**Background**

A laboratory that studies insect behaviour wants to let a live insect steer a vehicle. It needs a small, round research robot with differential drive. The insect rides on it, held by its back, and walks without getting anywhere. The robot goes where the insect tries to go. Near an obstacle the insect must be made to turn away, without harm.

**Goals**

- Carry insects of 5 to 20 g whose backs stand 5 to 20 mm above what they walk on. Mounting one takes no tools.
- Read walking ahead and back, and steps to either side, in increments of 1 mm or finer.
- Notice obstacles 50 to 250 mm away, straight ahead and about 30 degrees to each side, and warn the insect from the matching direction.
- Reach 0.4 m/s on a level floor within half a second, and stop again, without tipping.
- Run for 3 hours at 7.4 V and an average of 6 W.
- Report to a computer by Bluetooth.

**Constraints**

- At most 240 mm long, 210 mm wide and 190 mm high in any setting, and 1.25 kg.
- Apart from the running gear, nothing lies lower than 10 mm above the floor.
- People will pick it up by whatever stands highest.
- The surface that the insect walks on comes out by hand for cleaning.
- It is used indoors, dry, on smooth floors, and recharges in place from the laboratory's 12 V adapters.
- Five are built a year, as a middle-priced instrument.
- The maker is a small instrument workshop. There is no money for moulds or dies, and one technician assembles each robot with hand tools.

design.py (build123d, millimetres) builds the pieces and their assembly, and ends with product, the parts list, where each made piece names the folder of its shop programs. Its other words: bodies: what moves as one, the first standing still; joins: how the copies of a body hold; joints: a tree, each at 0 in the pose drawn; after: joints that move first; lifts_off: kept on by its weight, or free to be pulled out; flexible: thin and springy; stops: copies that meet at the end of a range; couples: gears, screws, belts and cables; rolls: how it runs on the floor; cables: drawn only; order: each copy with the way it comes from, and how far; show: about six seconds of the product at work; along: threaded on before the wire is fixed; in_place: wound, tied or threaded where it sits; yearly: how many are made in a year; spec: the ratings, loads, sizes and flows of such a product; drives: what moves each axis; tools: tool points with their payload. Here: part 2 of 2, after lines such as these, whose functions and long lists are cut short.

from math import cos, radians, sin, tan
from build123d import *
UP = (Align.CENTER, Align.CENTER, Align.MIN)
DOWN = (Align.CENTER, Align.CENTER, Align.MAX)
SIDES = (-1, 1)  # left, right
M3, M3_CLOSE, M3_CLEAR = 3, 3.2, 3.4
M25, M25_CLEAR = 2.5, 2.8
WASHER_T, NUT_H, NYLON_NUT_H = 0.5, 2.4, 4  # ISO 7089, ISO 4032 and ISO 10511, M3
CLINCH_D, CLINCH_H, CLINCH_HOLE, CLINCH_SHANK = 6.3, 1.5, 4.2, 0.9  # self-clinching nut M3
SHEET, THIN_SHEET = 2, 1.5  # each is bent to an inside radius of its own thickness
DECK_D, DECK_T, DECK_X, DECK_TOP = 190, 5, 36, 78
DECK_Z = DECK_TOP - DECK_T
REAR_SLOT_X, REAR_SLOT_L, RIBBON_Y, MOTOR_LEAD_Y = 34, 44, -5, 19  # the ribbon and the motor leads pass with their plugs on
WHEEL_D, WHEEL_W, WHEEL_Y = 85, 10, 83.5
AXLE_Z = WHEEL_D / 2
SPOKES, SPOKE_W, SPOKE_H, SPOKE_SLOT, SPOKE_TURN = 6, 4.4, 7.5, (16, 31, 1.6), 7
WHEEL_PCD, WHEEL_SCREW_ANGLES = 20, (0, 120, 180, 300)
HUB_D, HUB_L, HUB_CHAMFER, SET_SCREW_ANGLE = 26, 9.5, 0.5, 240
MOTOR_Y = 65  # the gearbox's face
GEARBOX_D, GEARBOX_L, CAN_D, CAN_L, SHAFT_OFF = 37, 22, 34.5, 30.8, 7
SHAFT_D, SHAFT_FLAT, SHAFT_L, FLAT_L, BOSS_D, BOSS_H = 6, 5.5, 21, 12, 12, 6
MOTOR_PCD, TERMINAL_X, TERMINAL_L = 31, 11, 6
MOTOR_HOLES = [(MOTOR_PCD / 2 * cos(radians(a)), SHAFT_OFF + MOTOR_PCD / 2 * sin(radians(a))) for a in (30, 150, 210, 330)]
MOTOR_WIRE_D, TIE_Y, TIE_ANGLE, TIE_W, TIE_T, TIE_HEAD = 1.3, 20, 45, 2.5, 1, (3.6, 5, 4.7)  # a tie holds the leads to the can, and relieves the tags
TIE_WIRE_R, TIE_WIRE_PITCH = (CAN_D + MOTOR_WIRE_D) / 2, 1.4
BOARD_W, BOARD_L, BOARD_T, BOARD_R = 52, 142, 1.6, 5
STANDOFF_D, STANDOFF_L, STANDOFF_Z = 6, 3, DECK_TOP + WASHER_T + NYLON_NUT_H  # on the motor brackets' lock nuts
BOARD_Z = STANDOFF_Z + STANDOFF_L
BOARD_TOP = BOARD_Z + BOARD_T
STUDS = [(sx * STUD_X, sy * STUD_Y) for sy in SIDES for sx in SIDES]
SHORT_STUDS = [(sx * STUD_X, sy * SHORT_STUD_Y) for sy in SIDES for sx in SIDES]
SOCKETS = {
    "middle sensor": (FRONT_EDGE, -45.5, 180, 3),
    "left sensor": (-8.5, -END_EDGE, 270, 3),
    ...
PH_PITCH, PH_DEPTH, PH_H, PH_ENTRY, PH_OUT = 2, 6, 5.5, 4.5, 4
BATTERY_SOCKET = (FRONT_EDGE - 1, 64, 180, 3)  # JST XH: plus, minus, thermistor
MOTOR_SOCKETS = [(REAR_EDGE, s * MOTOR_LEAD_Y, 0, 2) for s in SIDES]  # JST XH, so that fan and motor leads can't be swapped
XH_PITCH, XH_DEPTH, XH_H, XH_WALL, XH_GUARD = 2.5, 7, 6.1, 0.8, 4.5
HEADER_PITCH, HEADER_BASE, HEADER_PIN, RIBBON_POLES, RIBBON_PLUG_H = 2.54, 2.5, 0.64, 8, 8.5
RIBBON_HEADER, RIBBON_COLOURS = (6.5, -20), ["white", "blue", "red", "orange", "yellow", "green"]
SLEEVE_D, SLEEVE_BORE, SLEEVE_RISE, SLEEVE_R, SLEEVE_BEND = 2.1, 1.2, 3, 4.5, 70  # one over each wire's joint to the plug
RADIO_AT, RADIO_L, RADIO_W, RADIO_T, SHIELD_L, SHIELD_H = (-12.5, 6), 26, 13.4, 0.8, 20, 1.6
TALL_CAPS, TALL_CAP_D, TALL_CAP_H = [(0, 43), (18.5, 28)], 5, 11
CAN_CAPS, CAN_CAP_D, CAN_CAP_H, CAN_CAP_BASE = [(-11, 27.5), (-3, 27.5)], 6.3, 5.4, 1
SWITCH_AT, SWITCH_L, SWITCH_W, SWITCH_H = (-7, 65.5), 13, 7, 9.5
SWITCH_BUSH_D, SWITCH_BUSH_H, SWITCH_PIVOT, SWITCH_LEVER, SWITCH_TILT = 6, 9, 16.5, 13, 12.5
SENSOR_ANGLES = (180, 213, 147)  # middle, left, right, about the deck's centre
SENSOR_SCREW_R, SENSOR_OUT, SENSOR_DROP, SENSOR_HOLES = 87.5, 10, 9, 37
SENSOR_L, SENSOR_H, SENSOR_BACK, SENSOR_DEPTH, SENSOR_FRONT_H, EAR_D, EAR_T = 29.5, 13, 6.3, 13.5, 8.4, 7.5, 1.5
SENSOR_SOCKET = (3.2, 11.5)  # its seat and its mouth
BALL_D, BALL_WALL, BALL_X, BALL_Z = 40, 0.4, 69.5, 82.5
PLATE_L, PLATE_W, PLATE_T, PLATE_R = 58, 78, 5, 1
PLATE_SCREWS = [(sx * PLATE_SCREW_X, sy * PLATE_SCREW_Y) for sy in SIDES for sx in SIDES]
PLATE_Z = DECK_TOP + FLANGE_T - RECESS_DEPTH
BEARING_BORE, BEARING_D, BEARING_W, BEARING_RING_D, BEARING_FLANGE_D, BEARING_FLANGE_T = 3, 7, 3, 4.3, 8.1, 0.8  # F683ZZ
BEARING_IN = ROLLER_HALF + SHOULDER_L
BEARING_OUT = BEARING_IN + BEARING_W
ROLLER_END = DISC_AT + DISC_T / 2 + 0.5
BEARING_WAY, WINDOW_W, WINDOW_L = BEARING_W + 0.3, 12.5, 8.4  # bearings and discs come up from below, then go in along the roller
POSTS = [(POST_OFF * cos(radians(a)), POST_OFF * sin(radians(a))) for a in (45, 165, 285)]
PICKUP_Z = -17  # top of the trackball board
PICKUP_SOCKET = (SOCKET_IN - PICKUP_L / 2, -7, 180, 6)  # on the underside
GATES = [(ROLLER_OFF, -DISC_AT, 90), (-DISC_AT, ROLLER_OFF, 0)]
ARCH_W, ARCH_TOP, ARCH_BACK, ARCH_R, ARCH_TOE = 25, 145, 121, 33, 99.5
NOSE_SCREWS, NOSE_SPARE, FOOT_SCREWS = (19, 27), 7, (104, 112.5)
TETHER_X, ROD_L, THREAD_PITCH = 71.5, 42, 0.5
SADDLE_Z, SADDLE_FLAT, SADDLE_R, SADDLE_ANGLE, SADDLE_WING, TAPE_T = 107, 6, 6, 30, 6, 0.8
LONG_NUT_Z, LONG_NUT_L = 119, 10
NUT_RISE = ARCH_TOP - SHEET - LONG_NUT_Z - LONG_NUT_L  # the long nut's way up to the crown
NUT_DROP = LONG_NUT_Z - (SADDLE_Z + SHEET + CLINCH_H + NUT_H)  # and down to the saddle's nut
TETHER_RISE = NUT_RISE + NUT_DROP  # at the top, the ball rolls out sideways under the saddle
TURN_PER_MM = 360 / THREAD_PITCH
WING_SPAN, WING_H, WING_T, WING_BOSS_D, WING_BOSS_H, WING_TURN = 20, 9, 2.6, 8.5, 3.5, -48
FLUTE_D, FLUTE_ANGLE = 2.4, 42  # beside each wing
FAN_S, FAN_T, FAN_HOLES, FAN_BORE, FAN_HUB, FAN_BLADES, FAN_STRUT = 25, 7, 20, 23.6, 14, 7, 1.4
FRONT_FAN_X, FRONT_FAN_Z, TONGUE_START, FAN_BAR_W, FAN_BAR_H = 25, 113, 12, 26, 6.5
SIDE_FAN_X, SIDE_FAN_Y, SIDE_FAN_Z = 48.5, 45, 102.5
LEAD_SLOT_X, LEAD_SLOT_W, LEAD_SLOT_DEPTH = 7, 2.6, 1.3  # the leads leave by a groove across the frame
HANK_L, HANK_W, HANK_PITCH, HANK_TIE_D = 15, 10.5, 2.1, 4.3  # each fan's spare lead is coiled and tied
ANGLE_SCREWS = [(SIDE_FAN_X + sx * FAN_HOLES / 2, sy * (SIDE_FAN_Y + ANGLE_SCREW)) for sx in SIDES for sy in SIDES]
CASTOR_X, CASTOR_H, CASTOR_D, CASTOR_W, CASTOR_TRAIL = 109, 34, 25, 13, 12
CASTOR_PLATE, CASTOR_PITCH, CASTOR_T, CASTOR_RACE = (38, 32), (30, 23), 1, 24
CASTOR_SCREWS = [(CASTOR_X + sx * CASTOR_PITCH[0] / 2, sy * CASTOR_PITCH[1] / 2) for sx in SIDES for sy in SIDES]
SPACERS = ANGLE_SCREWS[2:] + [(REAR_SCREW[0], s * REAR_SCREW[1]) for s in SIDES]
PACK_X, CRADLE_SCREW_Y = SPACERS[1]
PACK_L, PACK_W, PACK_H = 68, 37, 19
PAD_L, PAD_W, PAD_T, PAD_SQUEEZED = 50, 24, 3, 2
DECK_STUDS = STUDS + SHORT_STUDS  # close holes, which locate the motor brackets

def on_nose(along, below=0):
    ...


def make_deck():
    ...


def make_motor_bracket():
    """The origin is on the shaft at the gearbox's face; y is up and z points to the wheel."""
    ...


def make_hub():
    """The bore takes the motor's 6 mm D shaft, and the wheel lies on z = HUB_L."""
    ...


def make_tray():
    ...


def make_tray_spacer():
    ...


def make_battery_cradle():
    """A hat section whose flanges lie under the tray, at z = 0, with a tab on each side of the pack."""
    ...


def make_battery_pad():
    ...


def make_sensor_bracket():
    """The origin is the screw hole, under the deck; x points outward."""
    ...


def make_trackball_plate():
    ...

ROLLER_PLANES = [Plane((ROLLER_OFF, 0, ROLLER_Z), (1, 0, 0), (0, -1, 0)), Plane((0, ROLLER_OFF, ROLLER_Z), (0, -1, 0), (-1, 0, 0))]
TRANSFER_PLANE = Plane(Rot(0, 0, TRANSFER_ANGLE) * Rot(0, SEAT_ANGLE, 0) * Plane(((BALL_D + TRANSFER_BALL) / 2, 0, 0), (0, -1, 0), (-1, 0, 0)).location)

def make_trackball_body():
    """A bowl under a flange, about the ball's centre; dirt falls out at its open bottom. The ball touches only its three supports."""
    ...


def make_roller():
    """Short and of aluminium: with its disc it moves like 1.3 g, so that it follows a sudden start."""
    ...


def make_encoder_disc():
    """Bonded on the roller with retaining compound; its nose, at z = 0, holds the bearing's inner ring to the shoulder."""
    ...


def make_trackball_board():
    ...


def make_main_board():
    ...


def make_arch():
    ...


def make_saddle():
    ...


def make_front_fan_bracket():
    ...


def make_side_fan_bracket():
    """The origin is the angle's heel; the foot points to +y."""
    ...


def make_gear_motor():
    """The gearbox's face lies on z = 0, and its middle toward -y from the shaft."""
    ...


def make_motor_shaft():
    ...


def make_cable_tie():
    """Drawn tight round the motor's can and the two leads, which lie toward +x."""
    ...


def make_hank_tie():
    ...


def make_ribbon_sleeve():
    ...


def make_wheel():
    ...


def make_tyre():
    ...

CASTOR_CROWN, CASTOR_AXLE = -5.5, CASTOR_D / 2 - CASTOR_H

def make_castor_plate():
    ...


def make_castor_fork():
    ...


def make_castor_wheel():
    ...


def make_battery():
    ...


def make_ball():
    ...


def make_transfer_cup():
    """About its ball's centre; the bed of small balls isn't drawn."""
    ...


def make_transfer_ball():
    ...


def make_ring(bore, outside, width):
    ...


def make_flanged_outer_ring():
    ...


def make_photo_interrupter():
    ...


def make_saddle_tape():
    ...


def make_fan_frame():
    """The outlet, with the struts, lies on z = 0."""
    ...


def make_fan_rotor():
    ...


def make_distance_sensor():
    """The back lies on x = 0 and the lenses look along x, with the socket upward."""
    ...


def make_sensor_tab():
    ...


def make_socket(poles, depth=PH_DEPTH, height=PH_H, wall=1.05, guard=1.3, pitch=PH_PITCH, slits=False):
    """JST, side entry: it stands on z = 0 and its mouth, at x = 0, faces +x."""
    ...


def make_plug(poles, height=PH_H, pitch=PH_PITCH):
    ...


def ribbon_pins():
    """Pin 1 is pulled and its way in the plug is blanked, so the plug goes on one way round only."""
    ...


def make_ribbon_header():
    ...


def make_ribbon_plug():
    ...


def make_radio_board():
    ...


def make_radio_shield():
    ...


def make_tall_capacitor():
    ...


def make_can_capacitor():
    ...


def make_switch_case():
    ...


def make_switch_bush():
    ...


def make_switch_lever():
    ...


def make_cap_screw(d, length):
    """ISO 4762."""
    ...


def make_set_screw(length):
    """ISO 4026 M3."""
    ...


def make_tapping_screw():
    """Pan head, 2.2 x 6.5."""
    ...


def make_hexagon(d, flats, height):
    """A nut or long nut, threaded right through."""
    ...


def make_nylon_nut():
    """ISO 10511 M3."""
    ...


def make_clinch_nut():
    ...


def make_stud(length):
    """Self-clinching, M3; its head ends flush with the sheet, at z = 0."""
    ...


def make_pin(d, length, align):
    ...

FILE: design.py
def make_wing_nut():
    half = WING_SPAN / 2
    with BuildPart() as nut:
        with BuildSketch(Plane.XZ) as wing:
            Polygon((2, 0.5), (0.5 * half, 0.8), (half, 0.72 * WING_H), (0.78 * half, WING_H), (0.58 * half, 0.8 * WING_H), (2.6, WING_BOSS_H - 0.2), (2, WING_BOSS_H - 0.2), align=None)
            fillet(wing.vertices().filter_by_position(Axis.Y, WING_BOSS_H, WING_H), 1.5)
            mirror(about=Plane.YZ)
        extrude(amount=WING_T / 2, both=True)
        fillet(nut.edges().filter_by(Axis.Y, reverse=True).filter_by(lambda edge: edge.bounding_box().max.Z > WING_BOSS_H), 0.7)
        Cone(WING_BOSS_D / 2, WING_BOSS_D / 2 - 1, WING_BOSS_H, align=UP)
        with Locations([Rot(0, 0, a + s * FLUTE_ANGLE) * Pos(WING_BOSS_D / 2 - 0.2, 0, 0.8) for a in (0, 180) for s in SIDES]):
            Cylinder(FLUTE_D / 2, WING_BOSS_H, align=UP, mode=Mode.SUBTRACT)
        Hole(M3 / 2)
    return nut.part


# ---------------------------------------------------------------- places

FLIP = Rot(180, 0, 0)
AXLES = [Rot(0, 0, a) * Location((0, 0, AXLE_Z), (90, 0, 0)) for a in (0, 180)]  # z points outward
MOTORS = [axle * Pos(0, 0, MOTOR_Y) for axle in AXLES]
TIES = [Location(Plane((0, s * TIE_Y, AXLE_Z + SHAFT_OFF), (cos(radians(TIE_ANGLE)), 0, sin(radians(TIE_ANGLE))), (0, -1, 0))) for s in SIDES]
WHEELS = [axle * Location((0, 0, WHEEL_Y), (0, 0, SPOKE_TURN)) for axle in AXLES]
SENSOR_BRACKETS = [Location((DECK_X, 0, DECK_Z), (0, 0, a)) * Pos(SENSOR_SCREW_R, 0) for a in SENSOR_ANGLES]
SENSORS = [bracket * Pos(SENSOR_OUT, 0, -SENSOR_DROP) for bracket in SENSOR_BRACKETS]
SENSOR_PLUGS = [sensor * Location(Plane((SENSOR_SOCKET[0], 0, SENSOR_SOCKET[1]), (0, 0, 1), (1, 0, 0))) for sensor in SENSORS]
SENSOR_EARS = [sensor * Location((0, s * SENSOR_HOLES / 2, 0), (0, 90, 0)) for sensor in SENSORS for s in SIDES]
BALL = Pos(BALL_X, 0, BALL_Z)
ROLLERS = [BALL * plane.location for plane in ROLLER_PLANES]
ROLLER_BEARINGS = [roller * end * Pos(0, 0, BEARING_IN) for roller in ROLLERS for end in (Pos(), FLIP)]
TRANSFER = BALL * TRANSFER_PLANE.location
PICKUP_PLUG = BALL * Location((*PICKUP_SOCKET[:2], PICKUP_Z - BOARD_T), (0, 0, PICKUP_SOCKET[2])) * FLIP
PLUGS = {name: Location((x, y, BOARD_TOP), (0, 0, way)) for name, (x, y, way, poles) in SOCKETS.items()}
PLUGS_OF = {n: [PLUGS[name] for name, socket in SOCKETS.items() if socket[3] == n] for n in (2, 3)}
BATTERY_PLUG = Location((*BATTERY_SOCKET[:2], BOARD_TOP), (0, 0, BATTERY_SOCKET[2]))
MOTOR_PLUGS = [Location((x, y, BOARD_TOP), (0, 0, way)) for x, y, way, poles in MOTOR_SOCKETS]
RIBBON_TOP = Pos(*RIBBON_HEADER, BOARD_TOP + HEADER_BASE + RIBBON_PLUG_H)
SLEEVES = [RIBBON_TOP * Pos(*pin) for pin in ribbon_pins()[: len(RIBBON_COLOURS)]]
SWITCH = Pos(*SWITCH_AT, BOARD_TOP)
ANGLES = [Location((SIDE_FAN_X, s * (SIDE_FAN_Y - SHEET), DECK_TOP), (0, 0, 90 - s * 90)) for s in SIDES]
FANS = [Location(Plane((FRONT_FAN_X, 0, FRONT_FAN_Z), (0, -1, 0), (-1, 0, 0))), *(Location(Plane((SIDE_FAN_X, s * SIDE_FAN_Y, SIDE_FAN_Z), (-s, 0, 0), (0, s, 0))) for s in SIDES)]
FAN_SCREWS = [fan * Pos(s * FAN_HOLES / 2, row * FAN_HOLES / 2) for fan, row in zip(FANS, (1, -1, -1)) for s in SIDES]
FAN_FRAMES = [fan * Rot(0, 0, a) for fan, a in zip(FANS, (0, 180, 90))]
CASTOR = Pos(CASTOR_X, 0, CASTOR_H)
PACK_Z = CASTOR_H - PAD_SQUEEZED - PACK_H / 2
PLATE_HOLES = [(BALL_X + x, y) for x, y in PLATE_SCREWS]
FOOT_HOLES = [(x, 0) for x in FOOT_SCREWS]
# The hanks of the front, left and right fan: the plane, the angle from the first tie to the second, and the turn of their heads
HANKS = [
    (Plane((30, -36, 101), (-0.65, -0.75, 0), (0, 0, 1)), 180, (20, 20)),
    (Plane((43, -57.5, 105), (-1, 0, 1), (0, -1, 0)), 108, (70, 0)),
    (Plane((34, 58, 97.5), (-0.8, -0.6, 0), (0, 0, 1)), 144, (0, 0)),
]


def on_hank(plane, angle):
    return plane.from_local_coords((HANK_L / 2 * cos(radians(angle)), HANK_W / 2 * sin(radians(angle)), HANK_PITCH * (1 - angle / 360)))


HANK_TIES = [
    Plane((on_hank(plane, a) + on_hank(plane, a + 360)) / 2, -plane.z_dir, on_hank(plane, a + 1) - on_hank(plane, a - 1)).location * Rot(0, 0, turn)
    for plane, apart, turns in HANKS
    for a, turn in zip((0, apart), turns)
]


def above(points, z):
    return [Pos(x, y, z) for x, y in points]


def below(points, z):
    return [Pos(x, y, z) * FLIP for x, y in points]


def along(places, z):
    return [place * Pos(0, 0, z) for place in places]


MOTOR_SCREWS = [motor * Pos(x, y, SHEET) for motor in MOTORS for x, y in MOTOR_HOLES]
# Screws in tapped metal and plain nuts take a thread lock for plastics, which runs free and doesn't craze acrylic: 0.5 N m where all that
# they clamp is metal, and 0.12 wherever they clamp plastic (wheels, deck, main board, sensors, fans). A nylon-insert nut on the deck is
# run down until it seats, then given 0.2 N m over its running torque: 330 N, or 11 MPa under its washer.
FASTENERS = {
    "Screw M3x5": {"motor": along(MOTOR_SCREWS, WASHER_T)},  # 2.5 deep: more than 3 would jam the gears
    "Screw M3x6": {"nose": [on_nose(s) for s in NOSE_SCREWS]},
    "Screw M3x8": {
        "sensor": along(SENSOR_EARS, EAR_T),
        "castor": below(CASTOR_SCREWS, CASTOR_H - CASTOR_T),
        "tray": below(SPACERS[2:], CASTOR_H),
    },
    "Screw M3x10": {
        "spacer": above(SPACERS[2:], DECK_TOP),
        "cradle": below(SPACERS[:2], CASTOR_H - THIN_SHEET),
    },
    "Screw M3x12": {
        "wheel": [wheel * Rot(0, 0, a) * Pos(WHEEL_PCD / 2, 0, SPOKE_H) for wheel in WHEELS for a in WHEEL_SCREW_ANGLES],
        "sensor bracket": along(SENSOR_BRACKETS, DECK_T + WASHER_T),
        "angle": above(ANGLE_SCREWS, DECK_TOP + SHEET),
        "arch": above(FOOT_HOLES, DECK_TOP + SHEET),
    },
    "Screw M3x16": {"trackball": above(PLATE_HOLES, PLATE_Z + PLATE_T)},
    "Stud M3x12": {"motor bracket": above(SHORT_STUDS, DECK_Z - SHEET)},  # pressed into the bracket, so they can't turn
    "Stud M3x20": {"motor bracket": above(STUDS, DECK_Z - SHEET)},
    "Washer M3": {
        "motor": MOTOR_SCREWS,
        "motor bracket": above(DECK_STUDS, DECK_TOP),
        "board": above(STUDS, BOARD_TOP),
        "sensor bracket": along(SENSOR_BRACKETS, DECK_T),
        "trackball": below(PLATE_HOLES, DECK_Z),
        "angle": below(ANGLE_SCREWS[:2], DECK_Z),
        "arch": below(FOOT_HOLES, DECK_Z),
    },
    "Nut M3": {
        "board": above(STUDS, BOARD_TOP + WASHER_T),
        "sensor": along([ear * FLIP for ear in SENSOR_EARS], SHEET),
        "saddle": [Pos(TETHER_X, 0, SADDLE_Z + SHEET + CLINCH_H)],
    },
    "Clinch nut M3": {"saddle": [Pos(TETHER_X, 0, SADDLE_Z + SHEET)], "nose": [on_nose(s, 2 * SHEET) * FLIP for s in NOSE_SCREWS]},
    "Nylon-insert nut M3": {
        "motor bracket": above(DECK_STUDS, DECK_TOP + WASHER_T),
        "sensor bracket": along([bracket * FLIP for bracket in SENSOR_BRACKETS], SHEET),
        "trackball": below(PLATE_HOLES, DECK_Z - WASHER_T),
        "angle": below(ANGLE_SCREWS[:2], DECK_Z - WASHER_T),
        "arch": below(FOOT_HOLES, DECK_Z - WASHER_T),
        "castor": above(CASTOR_SCREWS, CASTOR_H + SHEET),
    },
}


def every(fastener, shape):
    return [place * shape for places in FASTENERS[fastener].values() for place in places]


if __name__ == "__main__":
    motor_bracket, hub, tray_spacer, sensor_bracket = make_motor_bracket(), make_hub(), make_tray_spacer(), make_sensor_bracket()
    roller, encoder_disc, side_fan_bracket = make_roller(), make_encoder_disc(), make_side_fan_bracket()
    gear_motor, motor_shaft, wheel, tyre = make_gear_motor(), make_motor_shaft(), make_wheel(), make_tyre()
    fan_frame, fan_rotor, distance_sensor, sensor_tab = make_fan_frame(), make_fan_rotor(), make_distance_sensor(), make_sensor_tab()
    outer_ring, inner_ring, gate = make_flanged_outer_ring(), make_ring(BEARING_BORE, BEARING_RING_D, BEARING_W), make_photo_interrupter()
    socket, plug = {n: make_socket(n) for n in (2, 3, 6)}, {n: make_plug(n) for n in (2, 3, 6)}
    xh_socket, xh_plug = {n: make_socket(n, XH_DEPTH, XH_H, XH_WALL, XH_GUARD, XH_PITCH) for n in (2, 3)}, {n: make_plug(n, XH_H, XH_PITCH) for n in (2, 3)}
    tall_capacitor, can_capacitor = make_tall_capacitor(), make_can_capacitor()
    standoff, tapping_screw = make_ring(M3_CLOSE, STANDOFF_D, STANDOFF_L), make_tapping_screw()
    set_screw, fan_screw, fan_nut = make_set_screw(10), make_cap_screw(M25, 12), make_hexagon(M25, 5, 2)
    cable_tie, hank_tie, ribbon_sleeve, sensor_socket = make_cable_tie(), make_hank_tie(), make_ribbon_sleeve(), make_socket(3, slits=True)
    assembly = Compound(children=[
        Pos(0, 0, DECK_Z) * make_deck(),  # Deck-1
        *[place * motor_bracket for place in MOTORS],  # Motor bracket
        *[place * Rot(0, 0, 180) * gear_motor for place in MOTORS],  # Gear motor
        *[place * Rot(0, 0, SPOKE_TURN + SET_SCREW_ANGLE - 90) * motor_shaft for place in MOTORS],  # Motor shaft
        *[place * cable_tie for place in TIES],  # Cable tie
        *[place * hub for place in along(WHEELS, -HUB_L)],  # Hub
        *[place * Rot(0, 0, SET_SCREW_ANGLE) * Location((SHAFT_FLAT - SHAFT_D / 2 + 10, 0, -HUB_L / 2), (0, 90, 0)) * set_screw for place in WHEELS],  # Set screw
        *[place * wheel for place in WHEELS],  # Wheel
        *[place * tyre for place in WHEELS],  # Tyre
        *[place * tray_spacer for place in above(SPACERS, CASTOR_H + SHEET)],  # Tray spacer
        Pos(0, 0, CASTOR_H) * make_tray(),  # Tray-1
        CASTOR * make_castor_plate(),  # Castor plate-1
        CASTOR * make_castor_fork(),  # Castor fork-1
        CASTOR * Location((CASTOR_TRAIL, 0, CASTOR_AXLE), (90, 0, 0)) * make_castor_wheel(),  # Castor wheel-1
        Pos(PACK_X, 0, CASTOR_H - PAD_T) * make_battery_pad(),  # Battery pad-1
        Pos(PACK_X, 0, PACK_Z) * make_battery(),  # Battery-1
        Pos(PACK_X, 0, CASTOR_H) * make_battery_cradle(),  # Battery cradle-1
        *[place * sensor_bracket for place in SENSOR_BRACKETS],  # Sensor bracket
        *[place * distance_sensor for place in SENSORS],  # Distance sensor
        *[place * sensor_tab for place in SENSORS],  # Sensor tab
        *[place * sensor_socket for place in SENSOR_PLUGS],  # Sensor socket
        Pos(BALL_X, 0, PLATE_Z) * make_trackball_plate(),  # Trackball plate-1
        BALL * make_trackball_body(),  # Trackball body-1
        BALL * make_ball(),  # Ball-1
        *[place * roller for place in ROLLERS],  # Roller
        *[place * encoder_disc for place in along(ROLLERS, BEARING_OUT)],  # Encoder disc
        *[place * outer_ring for place in ROLLER_BEARINGS],  # Roller bearing outer
        *[place * inner_ring for place in ROLLER_BEARINGS],  # Roller bearing inner
        TRANSFER * make_transfer_cup(),  # Transfer cup-1
        TRANSFER * make_transfer_ball(),  # Transfer ball-1
        BALL * Pos(0, 0, PICKUP_Z - BOARD_T) * make_trackball_board(),  # Trackball board-1
        *[BALL * Location((x, y, PICKUP_Z), (0, 0, a)) * gate for x, y, a in GATES],  # Photo-interrupter
        PICKUP_PLUG * socket[6],  # Socket 6-way-1
        PICKUP_PLUG * plug[6],  # Plug 6-way-1
        *[BALL * place * tapping_screw for place in below(POSTS, PICKUP_Z - BOARD_T)],  # Tapping screw
        make_arch(),  # Arch-1
        Pos(TETHER_X, 0, SADDLE_Z + ROD_L) * make_pin(M3, ROD_L, DOWN),  # Tether rod-1
        Pos(TETHER_X, 0, SADDLE_Z) * make_saddle(),  # Saddle-1
        Pos(TETHER_X, 0, SADDLE_Z) * make_saddle_tape(),  # Saddle tape-1
        Pos(TETHER_X, 0, LONG_NUT_Z) * make_hexagon(M3, 5.5, LONG_NUT_L),  # Long nut-1
        Location((TETHER_X, 0, ARCH_TOP), (0, 0, WING_TURN)) * make_wing_nut(),  # Wing nut-1
        make_front_fan_bracket(),  # Front fan bracket-1
        *[place * side_fan_bracket for place in ANGLES],  # Side fan bracket
        *[place * fan_frame for place in FAN_FRAMES],  # Fan frame
        *[place * fan_rotor for place in FANS],  # Fan rotor
        *[place * fan_screw for place in along(FAN_SCREWS, FAN_T)],  # Fan screw
        *[place * FLIP * fan_nut for place in along(FAN_SCREWS, -SHEET)],  # Fan nut
        *[place * hank_tie for place in HANK_TIES],  # Hank tie
        *[place * standoff for place in above(STUDS, STANDOFF_Z)],  # Standoff
        Pos(0, 0, BOARD_Z) * make_main_board(),  # Main board-1
        *[place * socket[2] for place in PLUGS_OF[2]],  # Socket 2-way
        *[place * plug[2] for place in PLUGS_OF[2]],  # Plug 2-way
        *[place * socket[3] for place in PLUGS_OF[3]],  # Socket 3-way
        *[place * plug[3] for place in PLUGS_OF[3] + SENSOR_PLUGS],  # Plug 3-way
        *[place * xh_socket[2] for place in MOTOR_PLUGS],  # Motor socket
        *[place * xh_plug[2] for place in MOTOR_PLUGS],  # Motor plug
        BATTERY_PLUG * xh_socket[3],  # Battery socket-1
        BATTERY_PLUG * xh_plug[3],  # Battery plug-1
        Pos(*RIBBON_HEADER, BOARD_TOP) * make_ribbon_header(),  # Ribbon header-1
        Pos(*RIBBON_HEADER, BOARD_TOP + HEADER_BASE) * make_ribbon_plug(),  # Ribbon plug-1
        *[place * ribbon_sleeve for place in SLEEVES],  # Ribbon sleeve
        Pos(*RADIO_AT, BOARD_TOP) * make_radio_board(),  # Radio module-1
        Pos(*RADIO_AT, BOARD_TOP) * make_radio_shield(),  # Radio shield-1
        *[place * tall_capacitor for place in above(TALL_CAPS, BOARD_TOP)],  # Tall capacitor
        *[place * can_capacitor for place in above(CAN_CAPS, BOARD_TOP)],  # Can capacitor
        SWITCH * make_switch_case(),  # Switch case-1
        SWITCH * make_switch_bush(),  # Switch bush-1
        SWITCH * Pos(0, 0, SWITCH_PIVOT) * make_switch_lever(),  # Switch lever-1
        *every("Screw M3x5", make_cap_screw(M3, 5)),  # Screw M3x5
        *every("Screw M3x6", make_cap_screw(M3, 6)),  # Screw M3x6
        *every("Screw M3x8", make_cap_screw(M3, 8)),  # Screw M3x8
        *every("Screw M3x10", make_cap_screw(M3, 10)),  # Screw M3x10
        *every("Screw M3x12", make_cap_screw(M3, 12)),  # Screw M3x12
        *every("Screw M3x16", make_cap_screw(M3, 16)),  # Screw M3x16
        *every("Stud M3x12", make_stud(12)),  # Stud M3x12
        *every("Stud M3x20", make_stud(20)),  # Stud M3x20
        *every("Washer M3", make_ring(M3_CLOSE, 7, WASHER_T)),  # Washer M3
        *every("Nut M3", make_hexagon(M3, 5.5, NUT_H)),  # Nut M3
        *every("Nylon-insert nut M3", make_nylon_nut()),  # Nylon-insert nut M3
        *every("Clinch nut M3", make_clinch_nut()),  # Clinch nut M3
    ])


# ---------------------------------------------------------------- product


def copies(piece, *numbers):
    return [f"{piece}-{n}" for n in numbers]


def used(fastener, use):
    """The copies of a fastener in one use, each with its place."""
    rows = [(key, place) for key, places in FASTENERS[fastener].items() for place in places]
    return [(f"{fastener}-{n}", place) for n, (key, place) in enumerate(rows, 1) if key == use]


def xyz(vector):
    return [round(v, 3) for v in vector]


def axis_of(place, sign=1):
    return xyz(place.z_axis.direction * sign)


def put(names, way, travel):
    return {"put": names, "from": list(way), "travel": travel}


def fit(fastener, use, travel=22, part=slice(None)):
    return [put([name], axis_of(place), travel) for name, place in used(fastener, use)[part]]


def plug_in(name, place):
    return put([name], xyz(Plane(place).x_dir), 5)


def hinge(name, place, on="frame", **more):
    return {"name": name, "type": "hinge", "on": on, "moves": name, "at": xyz(place.position), "axis": axis_of(place), **more}


def tapped(d, start, end, pitch=THREAD_PITCH):
    return {"male": False, "d": d, "pitch": pitch, "from": xyz(start), "to": xyz(end)}


def mouth(plug_place, height=PH_H, pitch=PH_PITCH):
    """Where the wires leave a plug: the point, their way and their spacing."""
    plane = Plane(plug_place)
    return plane.from_local_coords((PH_OUT - 1, 0, height / 2)), plane.x_dir, plane.y_dir * pitch


def heading(before, point, after):
    """The way that a lead runs at one of its points."""
    return ((after - point).normalized() + (point - before).normalized()).normalized()


def lead(start, way, end, colours, d=1.0, spread=0, twist=()):
    """Wires side by side from one end, along the way, to the other. They stay as far apart as at the start for `spread` points,
    and make half a turn over the points of the way that `twist` numbers."""
    points = [Vector(start[0]), *map(Vector, way), Vector(end[0])]
    headings = [Vector(start[1]), *map(heading, points, points[1:], points[2:]), -Vector(end[1])]
    spacings = [Vector(start[2])] * (1 + spread)
    for k, ahead in enumerate(headings[1 + spread : -1], spread):
        across = (spacings[-1] - ahead * spacings[-1].dot(ahead)).normalized() * 1.1 * d
        spacings.append(across.rotate(Axis((0, 0, 0), ahead), 180 / len(twist)) if k in twist else across)
    spacings.append(Vector(end[2]) * (1 if spacings[-1].dot(Vector(end[2])) > 0 else -1))
    return [
        {"d": d, "finish": f"{colour} plastic", "through": [["frame", xyz(p + s * (k - (len(colours) - 1) / 2)), xyz(h)] for p, h, s in zip(points, headings, spacings)]}
        for k, colour in enumerate(colours)
    ]


def motor_leads(side):
    plug_at, out, _ = mouth(MOTOR_PLUGS[SIDES.index(side)], XH_H, XH_PITCH)
    tie = Plane(TIES[SIDES.index(side)])
    tag_y, tag_z = side * (MOTOR_Y - GEARBOX_L - CAN_L - TERMINAL_L + 2), AXLE_Z + SHAFT_OFF + 1.5
    wires = []
    for pole, colour in zip(SIDES, ("yellow", "violet")):
        y = side * (MOTOR_LEAD_Y - pole * XH_PITCH / 2)
        on_can = [tie.from_local_coords((TIE_WIRE_R, -pole * TIE_WIRE_PITCH / 2, side * k * TIE_W)) for k in (-1, 0, 3)]
        way = [(REAR_SLOT_X + 1.5, y, 86), (REAR_SLOT_X, y, DECK_Z), (28, y + side * 8, 66.5), (18, y + side * 10, 64), *on_can, (8 + pole * 4, tag_y - side, 60.5 - pole * 2)]
        wires += lead(((plug_at.X, y, plug_at.Z), out, (0, 1, 0)), way, ((pole * TERMINAL_X, tag_y, tag_z), (0, 0, 1), (0, 1, 0)), [colour], MOTOR_WIRE_D)
    return wires


def fan_lead(k, to_hank, from_hank):
    """From the groove in the fan's frame, twice through each tie of its hank, to the plug."""
    frame, (plane, apart, _) = Plane(FAN_FRAMES[k]), HANKS[k]
    groove = frame.from_local_coords((LEAD_SLOT_X, (LEAD_SLOT_DEPTH - FAN_S) / 2, FAN_T - 1))
    way = [*to_hank, *(on_hank(plane, a) for a in range(0, apart + 361, 36)), *from_hank]
    return lead((groove, frame.z_dir, frame.x_dir * 1.1), way, mouth(PLUGS[FAN_NAMES[k]]), RED_BLACK)


def ribbon_lead():
    bend = [Pos(SLEEVE_R, 0, SLEEVE_RISE) * Rot(0, SLEEVE_BEND * k / 2, 0) * Pos(-SLEEVE_R, 0) for k in range(3)]
    sleeve = [(RIBBON_TOP * place).position for place in (*bend, bend[-1] * Pos(0, 0, 1))]
    way = [(15, -18, 103.5), (18.5, -14, 98), (22, -10.5, 94.5), (29, -6, 91), (REAR_SLOT_X, RIBBON_Y, 81), (REAR_SLOT_X, RIBBON_Y, 72), (35.5, -6.5, 64.5)]
    return lead((RIBBON_TOP.position, Z_UP, (0, HEADER_PITCH, 0)), sleeve + way, mouth(PICKUP_PLUG), RIBBON_COLOURS, spread=len(sleeve))


PALE, RED_BLACK = ["light grey"] * 3, ["red", "black"]
UNDER_BOARD = range(6, 10)  # the middle sensor's lead turns over here, so that it runs pin to pin like the other two
Z_UP, Z_DOWN = (0, 0, 1), (0, 0, -1)
MOTOR = "gear motor 37 mm, 12 V, 200 rpm, 0.18 N m"
ROAD_WHEEL = "spoked robot wheel 85 x 10 with silicone tyre"
CASTOR_UNIT = "swivel castor, top plate 38 x 32, 25 x 13 nylon, 10 kg"
SENSOR = "infrared distance sensor GP2Y0A41SK0F, 40 to 300 mm, 5 V"
FAN = "axial fan 25 x 25 x 7 with brushless motor, 5 V 0.5 W"
RADIO = "Bluetooth module RN42, 3.3 V"
TOGGLE = "toggle switch for boards, on-off-on, SPDT, 3 A 30 V"
BALL_TRANSFER = "miniature ball transfer unit, ball 4, cup 7.5 with rim 9, stainless, light oil"
SMALL_BEARING = "flanged ball bearing F683ZZ, 3 x 7 x 3, light oil"
ALUMINIUM_SHEET = {"material": "aluminium 5052-H32", "finish": "aluminium"}
STEEL_SHEET = {"material": "galvanised steel DX51D", "finish": "zinc steel"}
ALUMINIUM_BAR = {"material": "aluminium 6061-T6", "finish": "aluminium"}
CONNECTOR = {"material": "PA6", "finish": "#f0ecdc plastic"}
WHEEL_SCREWS = [name for name, _ in used("Screw M3x12", "wheel")]
SADDLE_NUTS = [name for kind in ("Clinch nut M3", "Nut M3") for name, _ in used(kind, "saddle")]
NOSE_NUTS = [name for name, _ in used("Clinch nut M3", "nose")]
BRACKET_STUD_NAMES = [copies("Stud M3x12", 2 * k - 1, 2 * k) + copies("Stud M3x20", 2 * k - 1, 2 * k) for k in (1, 2)]
SLEEVE_NAMES = copies("Ribbon sleeve", *range(1, len(SLEEVES) + 1))

FAN_NAMES = ("front fan", "left fan", "right fan")
ROLLER_NAMES = ("forward roller", "turn roller")
TETHER = Pos(TETHER_X, 0, ARCH_TOP)


def fan_steps(k):
    outward, inward, pair = axis_of(FANS[k]), axis_of(FANS[k], -1), (2 * k + 1, 2 * k + 2)
    return [put([f"Fan frame-{k + 1}", f"Fan rotor-{k + 1}"], outward, 20), put(copies("Fan screw", *pair), outward, 15), put(copies("Fan nut", *pair), inward, 4)]


def sensor_steps(k):
    outward, ears, own = axis_of(SENSOR_EARS[2 * k]), slice(2 * k, 2 * k + 2), slice(k, k + 1)
    unit = [f"{piece}-{k + 1}" for piece in ("Distance sensor", "Sensor tab", "Sensor socket")]
    aside = [{"put": [f"Sensor bracket-{k + 1}"]}, put(unit, outward, 15), *fit("Screw M3x8", "sensor", part=ears), *fit("Nut M3", "sensor", 8, ears)]
    return [
        {"group": f"sensor {k + 1}", "steps": aside},
        put([f"@sensor {k + 1}"], Z_DOWN, 25),
        *fit("Washer M3", "sensor bracket", part=own),
        *fit("Screw M3x12", "sensor bracket", part=own),
        *fit("Nylon-insert nut M3", "sensor bracket", part=own),
    ]


def drive_steps(k):
    outward, four = axis_of(AXLES[k]), slice(4 * k, 4 * k + 4)
    return [
        put([f"Gear motor-{k + 1}", f"Motor shaft-{k + 1}"], Z_DOWN, 40),
        *fit("Washer M3", "motor", part=four),
        *fit("Screw M3x5", "motor", part=four),
        {"put": [f"Cable tie-{k + 1}"], "in_place": "tied"},
        put([f"Hub-{k + 1}"], outward, 20),
        put([f"Set screw-{k + 1}"], axis_of(WHEELS[k] * Rot(0, 0, SET_SCREW_ANGLE) * Rot(0, 90, 0)), 15),
        put([f"Wheel-{k + 1}", f"Tyre-{k + 1}"], outward, 20),
        *fit("Screw M3x12", "wheel", part=four),
    ]


def from_below(names, outward, way):
    return {"put": names, "path": [[way * v for v in outward], [0, 0, -15]]}


def roller_steps(k):
    outward, inward = axis_of(ROLLERS[k]), axis_of(ROLLERS[k], -1)
    near, far = ([f"Roller bearing outer-{n}", f"Roller bearing inner-{n}"] for n in (2 * k + 1, 2 * k + 2))
    return [
        from_below(far, inward, BEARING_WAY),
        put([f"Roller-{k + 1}"], outward, 42),
        from_below(near, outward, ROLLER_END - BEARING_OUT + BEARING_WAY),
        from_below([f"Encoder disc-{k + 1}"], outward, ROLLER_END - BEARING_OUT + 0.3),
    ]


trackball_steps = [
    {"put": ["Trackball body-1"]},
    put(["Transfer cup-1", "Transfer ball-1"], axis_of(TRANSFER), 20),
    *roller_steps(0),
    *roller_steps(1),
    {"group": "pickup", "steps": [{"put": ["Trackball board-1"]}, put(copies("Photo-interrupter", 1, 2), Z_UP, 10), put(["Socket 6-way-1"], Z_DOWN, 10)]},
    put(["@pickup"], Z_DOWN, 15),
    put(copies("Tapping screw", 1, 2, 3), Z_DOWN, 12),
]
tray_steps = [
    {"put": ["Tray-1"]},
    put(["Castor plate-1", "Castor fork-1", "Castor wheel-1"], Z_DOWN, 15),
    *fit("Screw M3x8", "castor", 12),
    *fit("Nylon-insert nut M3", "castor"),
    put(["Battery pad-1"], Z_DOWN, 10),
]
BOARD_PARTS = copies("Socket 2-way", 1, 2, 3) + copies("Socket 3-way", 1, 2, 3) + copies("Motor socket", 1, 2) + copies("Tall capacitor", 1, 2) + copies("Can capacitor", 1, 2) + ["Battery socket-1", "Ribbon header-1"]
board_steps = [
    {"put": ["Main board-1"]},
    put(["Radio module-1", "Radio shield-1"], Z_UP, 10),
    put(BOARD_PARTS, Z_UP, 15),
    put(["Switch case-1", "Switch bush-1", "Switch lever-1"], Z_UP, 15),
]
tether_steps = [
    {"put": ["Saddle-1"]},
    *fit("Clinch nut M3", "saddle", 5),
    put(["Tether rod-1"], Z_UP, 8),
    *fit("Nut M3", "saddle", ROD_L),
    put(["Long nut-1"], Z_UP, ROD_L),
    put(["Saddle tape-1"], Z_DOWN, 12),
]
arch_steps = [
    {"put": ["Arch-1"]},
    {"group": "nose", "steps": [{"put": ["Front fan bracket-1"]}, *fit("Clinch nut M3", "nose", 3)]},
    put(["@nose"], axis_of(on_nose(0), -1), 15),
    *fit("Screw M3x6", "nose"),
    *fan_steps(0),
    {"group": "tether", "steps": tether_steps},
    put(["@tether"], Z_DOWN, 12),
    put(["Wing nut-1"], Z_UP, 15),
]
PLUG_COPIES = [(f"Plug {n}-way-{k}", f"Socket {n}-way-{k}", place) for n in (2, 3) for k, place in enumerate(PLUGS_OF[n], 1)]
PLUG_COPIES += [(f"Motor plug-{k}", f"Motor socket-{k}", place) for k, place in enumerate(MOTOR_PLUGS, 1)]
PLUG_COPIES += [(f"Plug 3-way-{k + 3}", f"Sensor socket-{k}", place) for k, place in enumerate(SENSOR_PLUGS, 1)]
PLUG_COPIES += [("Plug 6-way-1", "Socket 6-way-1", PICKUP_PLUG), ("Battery plug-1", "Battery socket-1", BATTERY_PLUG)]

product = {
    "name": "Insect-steered round research robot",
    "yearly": 5,
    "pieces": {
        "Deck": {"folder": "deck", "material": "acrylic", "finish": "#cf3030 plastic"},
        "Motor bracket": {"folder": "motor_bracket", **ALUMINIUM_SHEET},
        "Hub": {"folder": "hub", **ALUMINIUM_BAR},
        "Tray": {"folder": "tray", **STEEL_SHEET},
        "Tray spacer": {"folder": "tray_spacer", **ALUMINIUM_BAR},
        "Battery cradle": {"folder": "battery_cradle", **STEEL_SHEET},
        "Battery pad": {"folder": "battery_pad", "material": "foam", "finish": "black foam"},
        "Sensor bracket": {"folder": "sensor_bracket", **ALUMINIUM_SHEET},
        "Trackball plate": {"folder": "trackball_plate", "material": "acetal (POM)", "finish": "black plastic"},
        "Trackball body": {"folder": "trackball_body", "material": "PA12", "finish": "black plastic"},
        "Roller": {"folder": "roller", **ALUMINIUM_BAR},
        "Encoder disc": {"folder": "encoder_disc", **ALUMINIUM_BAR},
        "Trackball board": {"folder": "trackball_board", "material": "FR4", "finish": "#1d4a3c plastic"},
        "Main board": {"folder": "main_board", "material": "FR4", "finish": "#1d4a3c plastic"},
        "Arch": {"folder": "arch", **ALUMINIUM_SHEET},
        "Saddle": {"folder": "saddle", **ALUMINIUM_SHEET},
        "Front fan bracket": {"folder": "front_fan_bracket", **ALUMINIUM_SHEET},
        "Side fan bracket": {"folder": "side_fan_bracket", "material": "aluminium 6063-T6", "finish": "aluminium"},
        "Gear motor": {"bought": MOTOR, "material": "steel", "finish": "zinc steel", "grams": 153, "threads": [tapped(M3, (x, -y, 0), (x, -y, -3)) for x, y in MOTOR_HOLES]},
        "Motor shaft": {"bought": MOTOR, "material": "steel", "finish": "steel", "grams": 7},
        "Cable tie": {"bought": "cable tie 2.5 x 160, nylon, 80 N", "material": "PA6", "finish": "black plastic", "grams": 0.45, "flexible": True},
        "Wheel": {"bought": ROAD_WHEEL, "material": "ABS", "finish": "#a8161c plastic", "grams": 11},
        "Tyre": {"bought": ROAD_WHEEL, "material": "silicone", "finish": "black rubber", "grams": 12},
        "Castor plate": {"bought": CASTOR_UNIT, "material": "steel", "finish": "zinc steel", "grams": 13},
        "Castor fork": {"bought": CASTOR_UNIT, "material": "steel", "finish": "zinc steel", "grams": 12},
        "Castor wheel": {"bought": CASTOR_UNIT, "material": "PA6", "finish": "black plastic", "grams": 6},
        "Battery": {"bought": "lithium-ion battery pack 2 x 18650, 7.4 V, 3.4 Ah, with protection board and thermistor", "material": "cells in pvc sleeve", "finish": "blue plastic", "grams": 101},
        "Distance sensor": {"bought": SENSOR, "material": "ABS", "finish": "#232326 plastic", "grams": 3},
        "Sensor tab": {"bought": SENSOR, "material": "phenolic laminate", "finish": "#b8863c plastic", "grams": 0.2},
        "Sensor socket": {"bought": SENSOR, **CONNECTOR, "grams": 0.3},
        "Ball": {"bought": "table-tennis ball 40, lightly scuffed", "material": "ABS", "finish": "#e3dabc plastic", "grams": 2.7},
        "Roller bearing outer": {"bought": SMALL_BEARING, "material": "bearing steel", "finish": "steel", "grams": 0.4},
        "Roller bearing inner": {"bought": SMALL_BEARING, "material": "bearing steel", "finish": "steel", "grams": 0.15},
        "Transfer cup": {"bought": BALL_TRANSFER, "material": "stainless steel", "finish": "stainless steel", "grams": 1.3},
        "Transfer ball": {"bought": BALL_TRANSFER, "material": "stainless steel", "finish": "chrome", "grams": 0.26},
        "Photo-interrupter": {"bought": "two-channel photo-interrupter TCUT1600X01", "material": "PPS", "finish": "black plastic", "grams": 0.15},
        "Tether rod": {"bought": f"ROD M3x{ROD_L}"},
        "Saddle tape": {"bought": "double-sided foam tape 15 x 0.8", "material": "foam", "finish": "#d8c9a8 plastic", "grams": 0.1},
        "Long nut": {"bought": "long hexagon nut M3 x 10, steel", "material": "steel", "finish": "nickel", "grams": 1.5, "threads": [tapped(M3, (0, 0, 0), (0, 0, LONG_NUT_L))]},
        "Wing nut": {"bought": "wing nut, American form, M3, span 20, steel", "material": "steel", "finish": "nickel", "grams": 1.8, "threads": [tapped(M3, (0, 0, 0), (0, 0, WING_BOSS_H))]},
        "Fan frame": {"bought": FAN, "material": "PBT-GF30", "finish": "black plastic", "grams": 3},
        "Fan rotor": {"bought": FAN, "material": "PBT-GF30", "finish": "#28282b plastic", "grams": 2},
        "Hank tie": {"bought": "cable tie 2.5 x 100, nylon, 80 N", "material": "PA6", "finish": "black plastic", "grams": 0.15, "flexible": True},
        "Standoff": {"bought": "aluminium round spacer M3 x 3, plain, outside 6", "material": "aluminium", "finish": "aluminium", "grams": 0.16},
        **{f"Socket {n}-way": {"bought": f"JST PH socket S{n}B-PH-SM4-TB, 2 A", **CONNECTOR, "grams": 0.12 * n} for n in (2, 3, 6)},
        **{f"Plug {n}-way": {"bought": f"JST PH plug PHR-{n} with crimp contacts, 2 A", **CONNECTOR, "grams": 0.08 * n} for n in (2, 3, 6)},
        "Motor socket": {"bought": "JST XH socket S2B-XH-A-1, 3 A", **CONNECTOR, "grams": 0.3},
        "Motor plug": {"bought": "JST XH plug XHP-2 with crimp contacts, 3 A", **CONNECTOR, "grams": 0.2},
        "Battery socket": {"bought": "JST XH socket S3B-XH-A-1, 3 A", **CONNECTOR, "grams": 0.45},
        "Battery plug": {"bought": "JST XH plug XHP-3 with crimp contacts, 3 A", **CONNECTOR, "grams": 0.3},
        "Ribbon header": {"bought": "pin header 1 x 8, 2.54 pitch", "material": "PBT-GF30", "finish": "black plastic", "grams": 0.5},
        "Ribbon plug": {"bought": "socket strip 1 x 8, 2.54 pitch, with keying peg", "material": "PA6", "finish": "black plastic", "grams": 0.7},
        "Ribbon sleeve": {"bought": "heat-shrink sleeve with adhesive, 9 long", "material": "polyolefin", "finish": "black plastic", "grams": 0.03},
        "Radio module": {"bought": RADIO, "material": "FR4", "finish": "#1c3480 plastic", "grams": 0.7},
        "Radio shield": {"bought": RADIO, "material": "nickel silver", "finish": "#dcdce0 paint", "grams": 0.6},
        "Tall capacitor": {"bought": "electrolytic capacitor 100 uF 16 V, 5 x 11", "material": "aluminium", "finish": "#b52a34 plastic", "grams": 0.4},
        "Can capacitor": {"bought": "surface-mount electrolytic capacitor 47 uF 25 V, low ESR, 6.3 x 5.4", "material": "aluminium", "finish": "aluminium", "grams": 0.3},
        "Switch case": {"bought": TOGGLE, "material": "thermoset plastic", "finish": "#1f3f86 plastic", "grams": 1.4},
        "Switch bush": {"bought": TOGGLE, "material": "brass", "finish": "nickel", "grams": 2.1},
        "Switch lever": {"bought": TOGGLE, "material": "brass", "finish": "chrome", "grams": 0.7},
        **{name: {"bought": name.replace("Screw", "ISO4762"), "finish": "stainless steel"} for name in FASTENERS if name.startswith("Screw")},
        **{name: {"bought": name.replace("Stud", "STUD"), "finish": "zinc steel"} for name in FASTENERS if name.startswith("Stud")},
        "Washer M3": {"bought": "ISO7089 M3", "finish": "stainless steel"},
        "Nut M3": {"bought": "ISO4032 M3", "finish": "stainless steel"},
        "Nylon-insert nut M3": {"bought": "ISO10511 M3", "finish": "stainless steel"},
        "Clinch nut M3": {"bought": "CLINCH M3", "finish": "stainless steel"},
        "Set screw": {"bought": "ISO4026 M3x10"},
        "Fan screw": {"bought": "ISO4762 M2.5x12", "finish": "stainless steel"},
        "Fan nut": {"bought": "ISO4032 M2.5", "finish": "stainless steel"},
        "Tapping screw": {"bought": "TAPPING 2.2x6.5"},
    },
    "bodies": {
        "frame": ["Deck-1"],
        **{name: [f"{piece}-{k + 1}" for piece in ("Motor shaft", "Hub", "Set screw", "Wheel", "Tyre")] + WHEEL_SCREWS[4 * k : 4 * k + 4] for k, name in enumerate(("left wheel", "right wheel"))},
        "castor swivel": ["Castor fork-1"],
        "castor wheel": ["Castor wheel-1"],
        "ball": ["Ball-1"],
        **{name: [f"Roller-{k}", f"Encoder disc-{k}", *copies("Roller bearing inner", 2 * k - 1, 2 * k)] for k, name in enumerate(ROLLER_NAMES, 1)},
        "support ball": ["Transfer ball-1"],
        **{name: [f"Fan rotor-{k}"] for k, name in enumerate(FAN_NAMES, 1)},
        "wing nut": ["Wing nut-1"],
        "tether": ["Tether rod-1", "Saddle-1", "Saddle tape-1", *SADDLE_NUTS],
        "lock nut": ["Long nut-1"],
        "main switch": ["Switch lever-1"],
    },
    "joins": [
        *([f"Roller bearing outer-{n}", "Trackball body-1", "glue"] for n in range(1, 5)),
        *([f"Roller bearing inner-{2 * n - 1}", f"Roller-{n}", "glue"] for n in (1, 2)),
        *([f"Encoder disc-{n}", f"Roller-{n}", "glue"] for n in (1, 2)),
        *([name, "Front fan bracket-1", "press"] for name in NOSE_NUTS),
        [SADDLE_NUTS[0], "Saddle-1", "press"],
        *([f"Cable tie-{n}", f"Gear motor-{n}", "tie"] for n in (1, 2)),
        ["Transfer cup-1", "Trackball body-1", "glue"],
        *([name, f"Motor bracket-{k}", "press"] for k, names in enumerate(BRACKET_STUD_NAMES, 1) for name in names),
        *([name, "Trackball board-1", "solder"] for name in ("Photo-interrupter-1", "Photo-interrupter-2", "Socket 6-way-1")),
        *([name, "Main board-1", "solder"] for name in (*BOARD_PARTS, "Radio module-1", "Switch case-1")),
        # The plugs are held by their contacts and detents, and pull off by hand
        *([plug_name, socket_name, "press"] for plug_name, socket_name, _ in PLUG_COPIES),
        ["Ribbon plug-1", "Ribbon header-1", "press"],
        *([name, "Ribbon plug-1", "glue"] for name in SLEEVE_NAMES),
        ["Saddle tape-1", "Saddle-1", "glue"],
        ["Battery pad-1", "Tray-1", "glue"],
    ],
    "joints": [
        hinge("left wheel", MOTORS[0]),
        hinge("right wheel", MOTORS[1] * FLIP),
        hinge("castor swivel", CASTOR),
        hinge("castor wheel", CASTOR * Location((CASTOR_TRAIL, 0, CASTOR_AXLE), (90, 0, 0)), on="castor swivel"),
        # The ball turns without end about every axis
        {"name": "ball", "type": "ball", "on": "frame", "moves": "ball", "at": xyz(BALL.position), "axis": Z_UP, "range": [-180, 180], "lifts_off": True},
        *(hinge(name, place) for name, place in zip(ROLLER_NAMES, ROLLERS)),
        {"name": "support ball", "type": "ball", "on": "frame", "moves": "support ball", "at": xyz(TRANSFER.position), "axis": axis_of(TRANSFER), "range": [-180, 180]},
        *(hinge(name, place) for name, place in zip(FAN_NAMES, FANS)),
        hinge("wing nut", TETHER * FLIP, range=[0, TETHER_RISE * TURN_PER_MM], after={"lock nut": -NUT_DROP * TURN_PER_MM}, lifts_off=True),
        # The rod can also turn in the crown: a finger holds the saddle straight until the two nuts clamp it
        {"name": "tether", "type": "slide", "on": "frame", "moves": "tether", "at": xyz(TETHER.position), "axis": Z_UP, "range": [0, TETHER_RISE], "after": {"lock nut": -NUT_DROP * TURN_PER_MM}},
        {"name": "lock nut", "type": "screw", "on": "tether", "moves": "lock nut", "at": xyz(TETHER.position), "axis": Z_UP, "pitch": THREAD_PITCH, "range": [-NUT_DROP * TURN_PER_MM, NUT_RISE * TURN_PER_MM]},
        hinge("main switch", SWITCH * Location((0, 0, SWITCH_PIVOT), (-90, 0, 0)), range=[-SWITCH_TILT, SWITCH_TILT], holds_by=["Switch lever-1", "Switch bush-1"]),
    ],
    "stops": [
        {"joint": "lock nut", "at": NUT_RISE * TURN_PER_MM, "between": ["Long nut-1", "Arch-1"]},
        {"joint": "lock nut", "at": -NUT_DROP * TURN_PER_MM, "between": ["Long nut-1", SADDLE_NUTS[1]]},
    ],
    "couples": [
        {"follows": "tether", "drive": "wing nut", "ratio": 1 / TURN_PER_MM, "between": ["Tether rod-1", "Wing nut-1"]},
        {"follows": "forward roller", "drive": "ball.tilt", "between": ["Roller-1", "Ball-1"], "friction": True},
        {"follows": "turn roller", "drive": "ball.lean", "between": ["Roller-2", "Ball-1"], "friction": True},
    ],
    # The 12 V motors run from the 7.4 V pack at 123 rpm. Bare, they would stall at 0.4 N m and 1.2 A; their driver chops at 0.18 A, or 0.06 N m
    "drives": [
        *({"joint": name, "by": [f"Gear motor-{k}", f"Motor shaft-{k}"], "rated": 0.06, "peak": 0.06, "speed": 720} for k, name in enumerate(("left wheel", "right wheel"), 1)),
        *({"joint": name, "by": [f"Fan frame-{k}", f"Fan rotor-{k}"], "rated": 0.0001, "peak": 0.0002, "speed": 60000} for k, name in enumerate(FAN_NAMES, 1)),
    ],
    "tools": [{"on": "Saddle-1", "at": [TETHER_X, 0, SADDLE_Z], "payload_kg": 0.02}],
    "rolls": {"along": [-1, 0, 0], "wheels": [["left wheel", "Tyre-1"], ["right wheel", "Tyre-2"], ["castor wheel", "Castor wheel-1"]]},
    # Rails, all on the main board:
    #   7.4 V, 2 A    pack, battery lead, resettable fuse, main switch (run, off, charge); off cuts the drives; 0.7 A with both motors stalled
    #   12 V, 1 A     still to be laid out: adapter, jack, diode, damping capacitor, charger U1: 1.2 A up to 8.4 V, with end of charge, timer, lamp and the pack's thermistor (white wire)
    #   5 V, 0.5 A    step-down converter U2 from 7.4 V: sensors and fans
    #   3.3 V, 0.1 A  step-down converter U3 from 7.4 V: processor, radio, trackball board
    # Loads and inputs:
    #   left and right motor   dual H-bridge U6 (1.5 A), limited to 0.18 A each, its fault line to the processor; yellow and violet leads through the deck
    #   three fans, 0.1 A      transistors Q2 to Q4, each with its diode; red and black leads above the deck
    #   three distance sensors analogue inputs AN0 to AN2, filtered; pale three-wire leads under the board, pin to pin: 1 output, 2 ground, 3 supply
    #   two ball encoders      the trackball's processor, whose 4-bit code reaches RB0 to RB3 by the six-wire ribbon
    "cables": [
        *lead(mouth(SENSOR_PLUGS[0]), [(-64, -5, 84), (-61, -14, 78), (-57, -18, 70.2), (-42, -14, 69), (-31, -11, 70.3), (-27.7, -10, 76.3), (-21, -12, 82), (-8, -24, 81.5), (-7, -39, 81.5), (-15, -45, 82.2), (-28, -45.5, 82.2), (-33.5, -45.5, 86.3)], mouth(PLUGS["middle sensor"]), PALE, twist=UNDER_BOARD),
        *lead(mouth(SENSOR_PLUGS[1]), [(-45.5, -56, 84.5), (-36, -55.5, 81.5), (-25, -49.5, 80), (-14, -48, 80), (-8.5, -57, 81), (-8.5, -73, 82), (-8.5, -78.5, 86.2)], mouth(PLUGS["left sensor"]), PALE),
        *lead(mouth(SENSOR_PLUGS[2]), [(-46, 53, 85), (-36, 45, 85.5), (-25, 39.5, 83.8), (-12, 42, 82), (3, 50, 81), (7.5, 61, 81.5), (7.5, 73, 82), (7.5, 78.5, 86.2)], mouth(PLUGS["right sensor"]), PALE),
        *fan_lead(0, [(15.5, -10, 100), (15, -20, 98.5), (18, -32, 100), (22, -38.8, 102.7)], [(32, -27.5, 98.5), (32, -24.5, 95.5), (36, -25.5, 92.5), (36, -30, 90.3)]),
        *fan_lead(1, [(41.3, -55, 114.3), (40, -58.5, 112.6)], [(45, -57.5, 96.5), (44.5, -60, 92.5), (37, -62.7, 90.2)]),
        *fan_lead(2, [(36, 56, 108.5), (31.5, 60, 105), (27, 59.5, 102), (26, 56.3, 100.2)], [(40.3, 63, 95.5), (37, 64.5, 91.7)]),
        *motor_leads(-1),
        *motor_leads(1),
        *lead(mouth(BATTERY_PLUG, XH_H, XH_PITCH), [(-35, 63.5, 86), (-32.5, 57, 81), (-25.5, 49, 80.5), (-23, 38, 80.5), (-25, 29, 81), (-27.5, 21, 76.5), (-24, 16, 70.3), (-12, 13, 70), (12, 13, 70), (25, 13, 60), (29, 13, 32)], ((PACK_X - PACK_W / 2, 13, PACK_Z), (-1, 0, 0), (0, 1.6, 0)), ["orange", "black", "white"], 1.4),
        *ribbon_lead(),
    ],
    "order": [
        {"put": ["Deck-1"]},
        *({"group": f"bracket {k}", "steps": [{"put": [f"Motor bracket-{k}"]}, put(names, Z_DOWN, 22)]} for k, names in enumerate(BRACKET_STUD_NAMES, 1)),
        put(["@bracket 1"], Z_DOWN, 25),
        put(["@bracket 2"], Z_DOWN, 25),
        *fit("Washer M3", "motor bracket"),
        *fit("Nylon-insert nut M3", "motor bracket"),
        *drive_steps(0),
        *drive_steps(1),
        {"group": "trackball", "steps": trackball_steps},
        put(["@trackball"], Z_UP, 30),
        put(["Trackball plate-1"], Z_UP, 15),
        *fit("Screw M3x16", "trackball"),
        *fit("Washer M3", "trackball"),
        *fit("Nylon-insert nut M3", "trackball"),
        put(copies("Side fan bracket", 1, 2), Z_UP, 15),
        *fit("Screw M3x12", "angle"),
        *fit("Washer M3", "angle"),
        *fit("Nylon-insert nut M3", "angle"),
        put(copies("Tray spacer", 1, 2, 3, 4), Z_DOWN, 15),
        *fit("Screw M3x10", "spacer"),
        *fan_steps(1),
        *fan_steps(2),
        *sensor_steps(0),
        *sensor_steps(1),
        *sensor_steps(2),
        put(copies("Standoff", 1, 2, 3, 4), Z_UP, 12),
        {"group": "main board", "steps": board_steps},
        put(["@main board"], Z_UP, 30),
        *fit("Washer M3", "board", 8),
        *fit("Nut M3", "board", 8),
        *(plug_in(name, place) for name, _, place in PLUG_COPIES[:-1]),
        put(["Ribbon plug-1"], Z_UP, 10),
        put(SLEEVE_NAMES, Z_UP, 10),  # slid down their wires and shrunk
        put(["Ball-1"], Z_UP, 30),
        {"group": "arch", "steps": arch_steps},
        put(["@arch"], Z_UP, 30),
        *fit("Screw M3x12", "arch", 14),
        # The arch's back stands over these heads: a short key holds them, and the nuts are driven from below, before the tray is on
        *fit("Washer M3", "arch"),
        *fit("Nylon-insert nut M3", "arch"),
        *({"put": [f"Hank tie-{k}"], "in_place": "tied"} for k in range(1, len(HANK_TIES) + 1)),
        {"group": "tray", "steps": tray_steps},
        put(["@tray"], Z_DOWN, 20),
        *fit("Screw M3x8", "tray", 12),
        put(["Battery-1"], Z_DOWN, 20),
        put(["Battery cradle-1"], Z_DOWN, 25),
        *fit("Screw M3x10", "cradle"),
        plug_in("Battery plug-1", BATTERY_PLUG),
    ],
    "show": [
        {"move": {"wing nut": NUT_RISE / 2 * TURN_PER_MM}, "seconds": 0.7},
        {"move": {"lock nut": NUT_RISE / 2 * TURN_PER_MM, "main switch": SWITCH_TILT}, "seconds": 0.6},
        {"move": {"ball.tilt": 120, "roll": 200}, "seconds": 1.7},
        {"move": {"front fan": 2160, "left fan": 2160, "ball.lean": -90, "castor swivel": -40, "roll": 240}, "seconds": 1.5},
        {"move": {"right fan": 2160, "ball.lean": 0, "ball.tilt": 180, "castor swivel": 0, "roll": 350}, "seconds": 1.5},
    ],
    "spec": {
        "grams": 1100,
        "size": [None, None, 154],
        "volts": 7.4,
        "watts": 6,
        "run_hours": 3,
    },
}
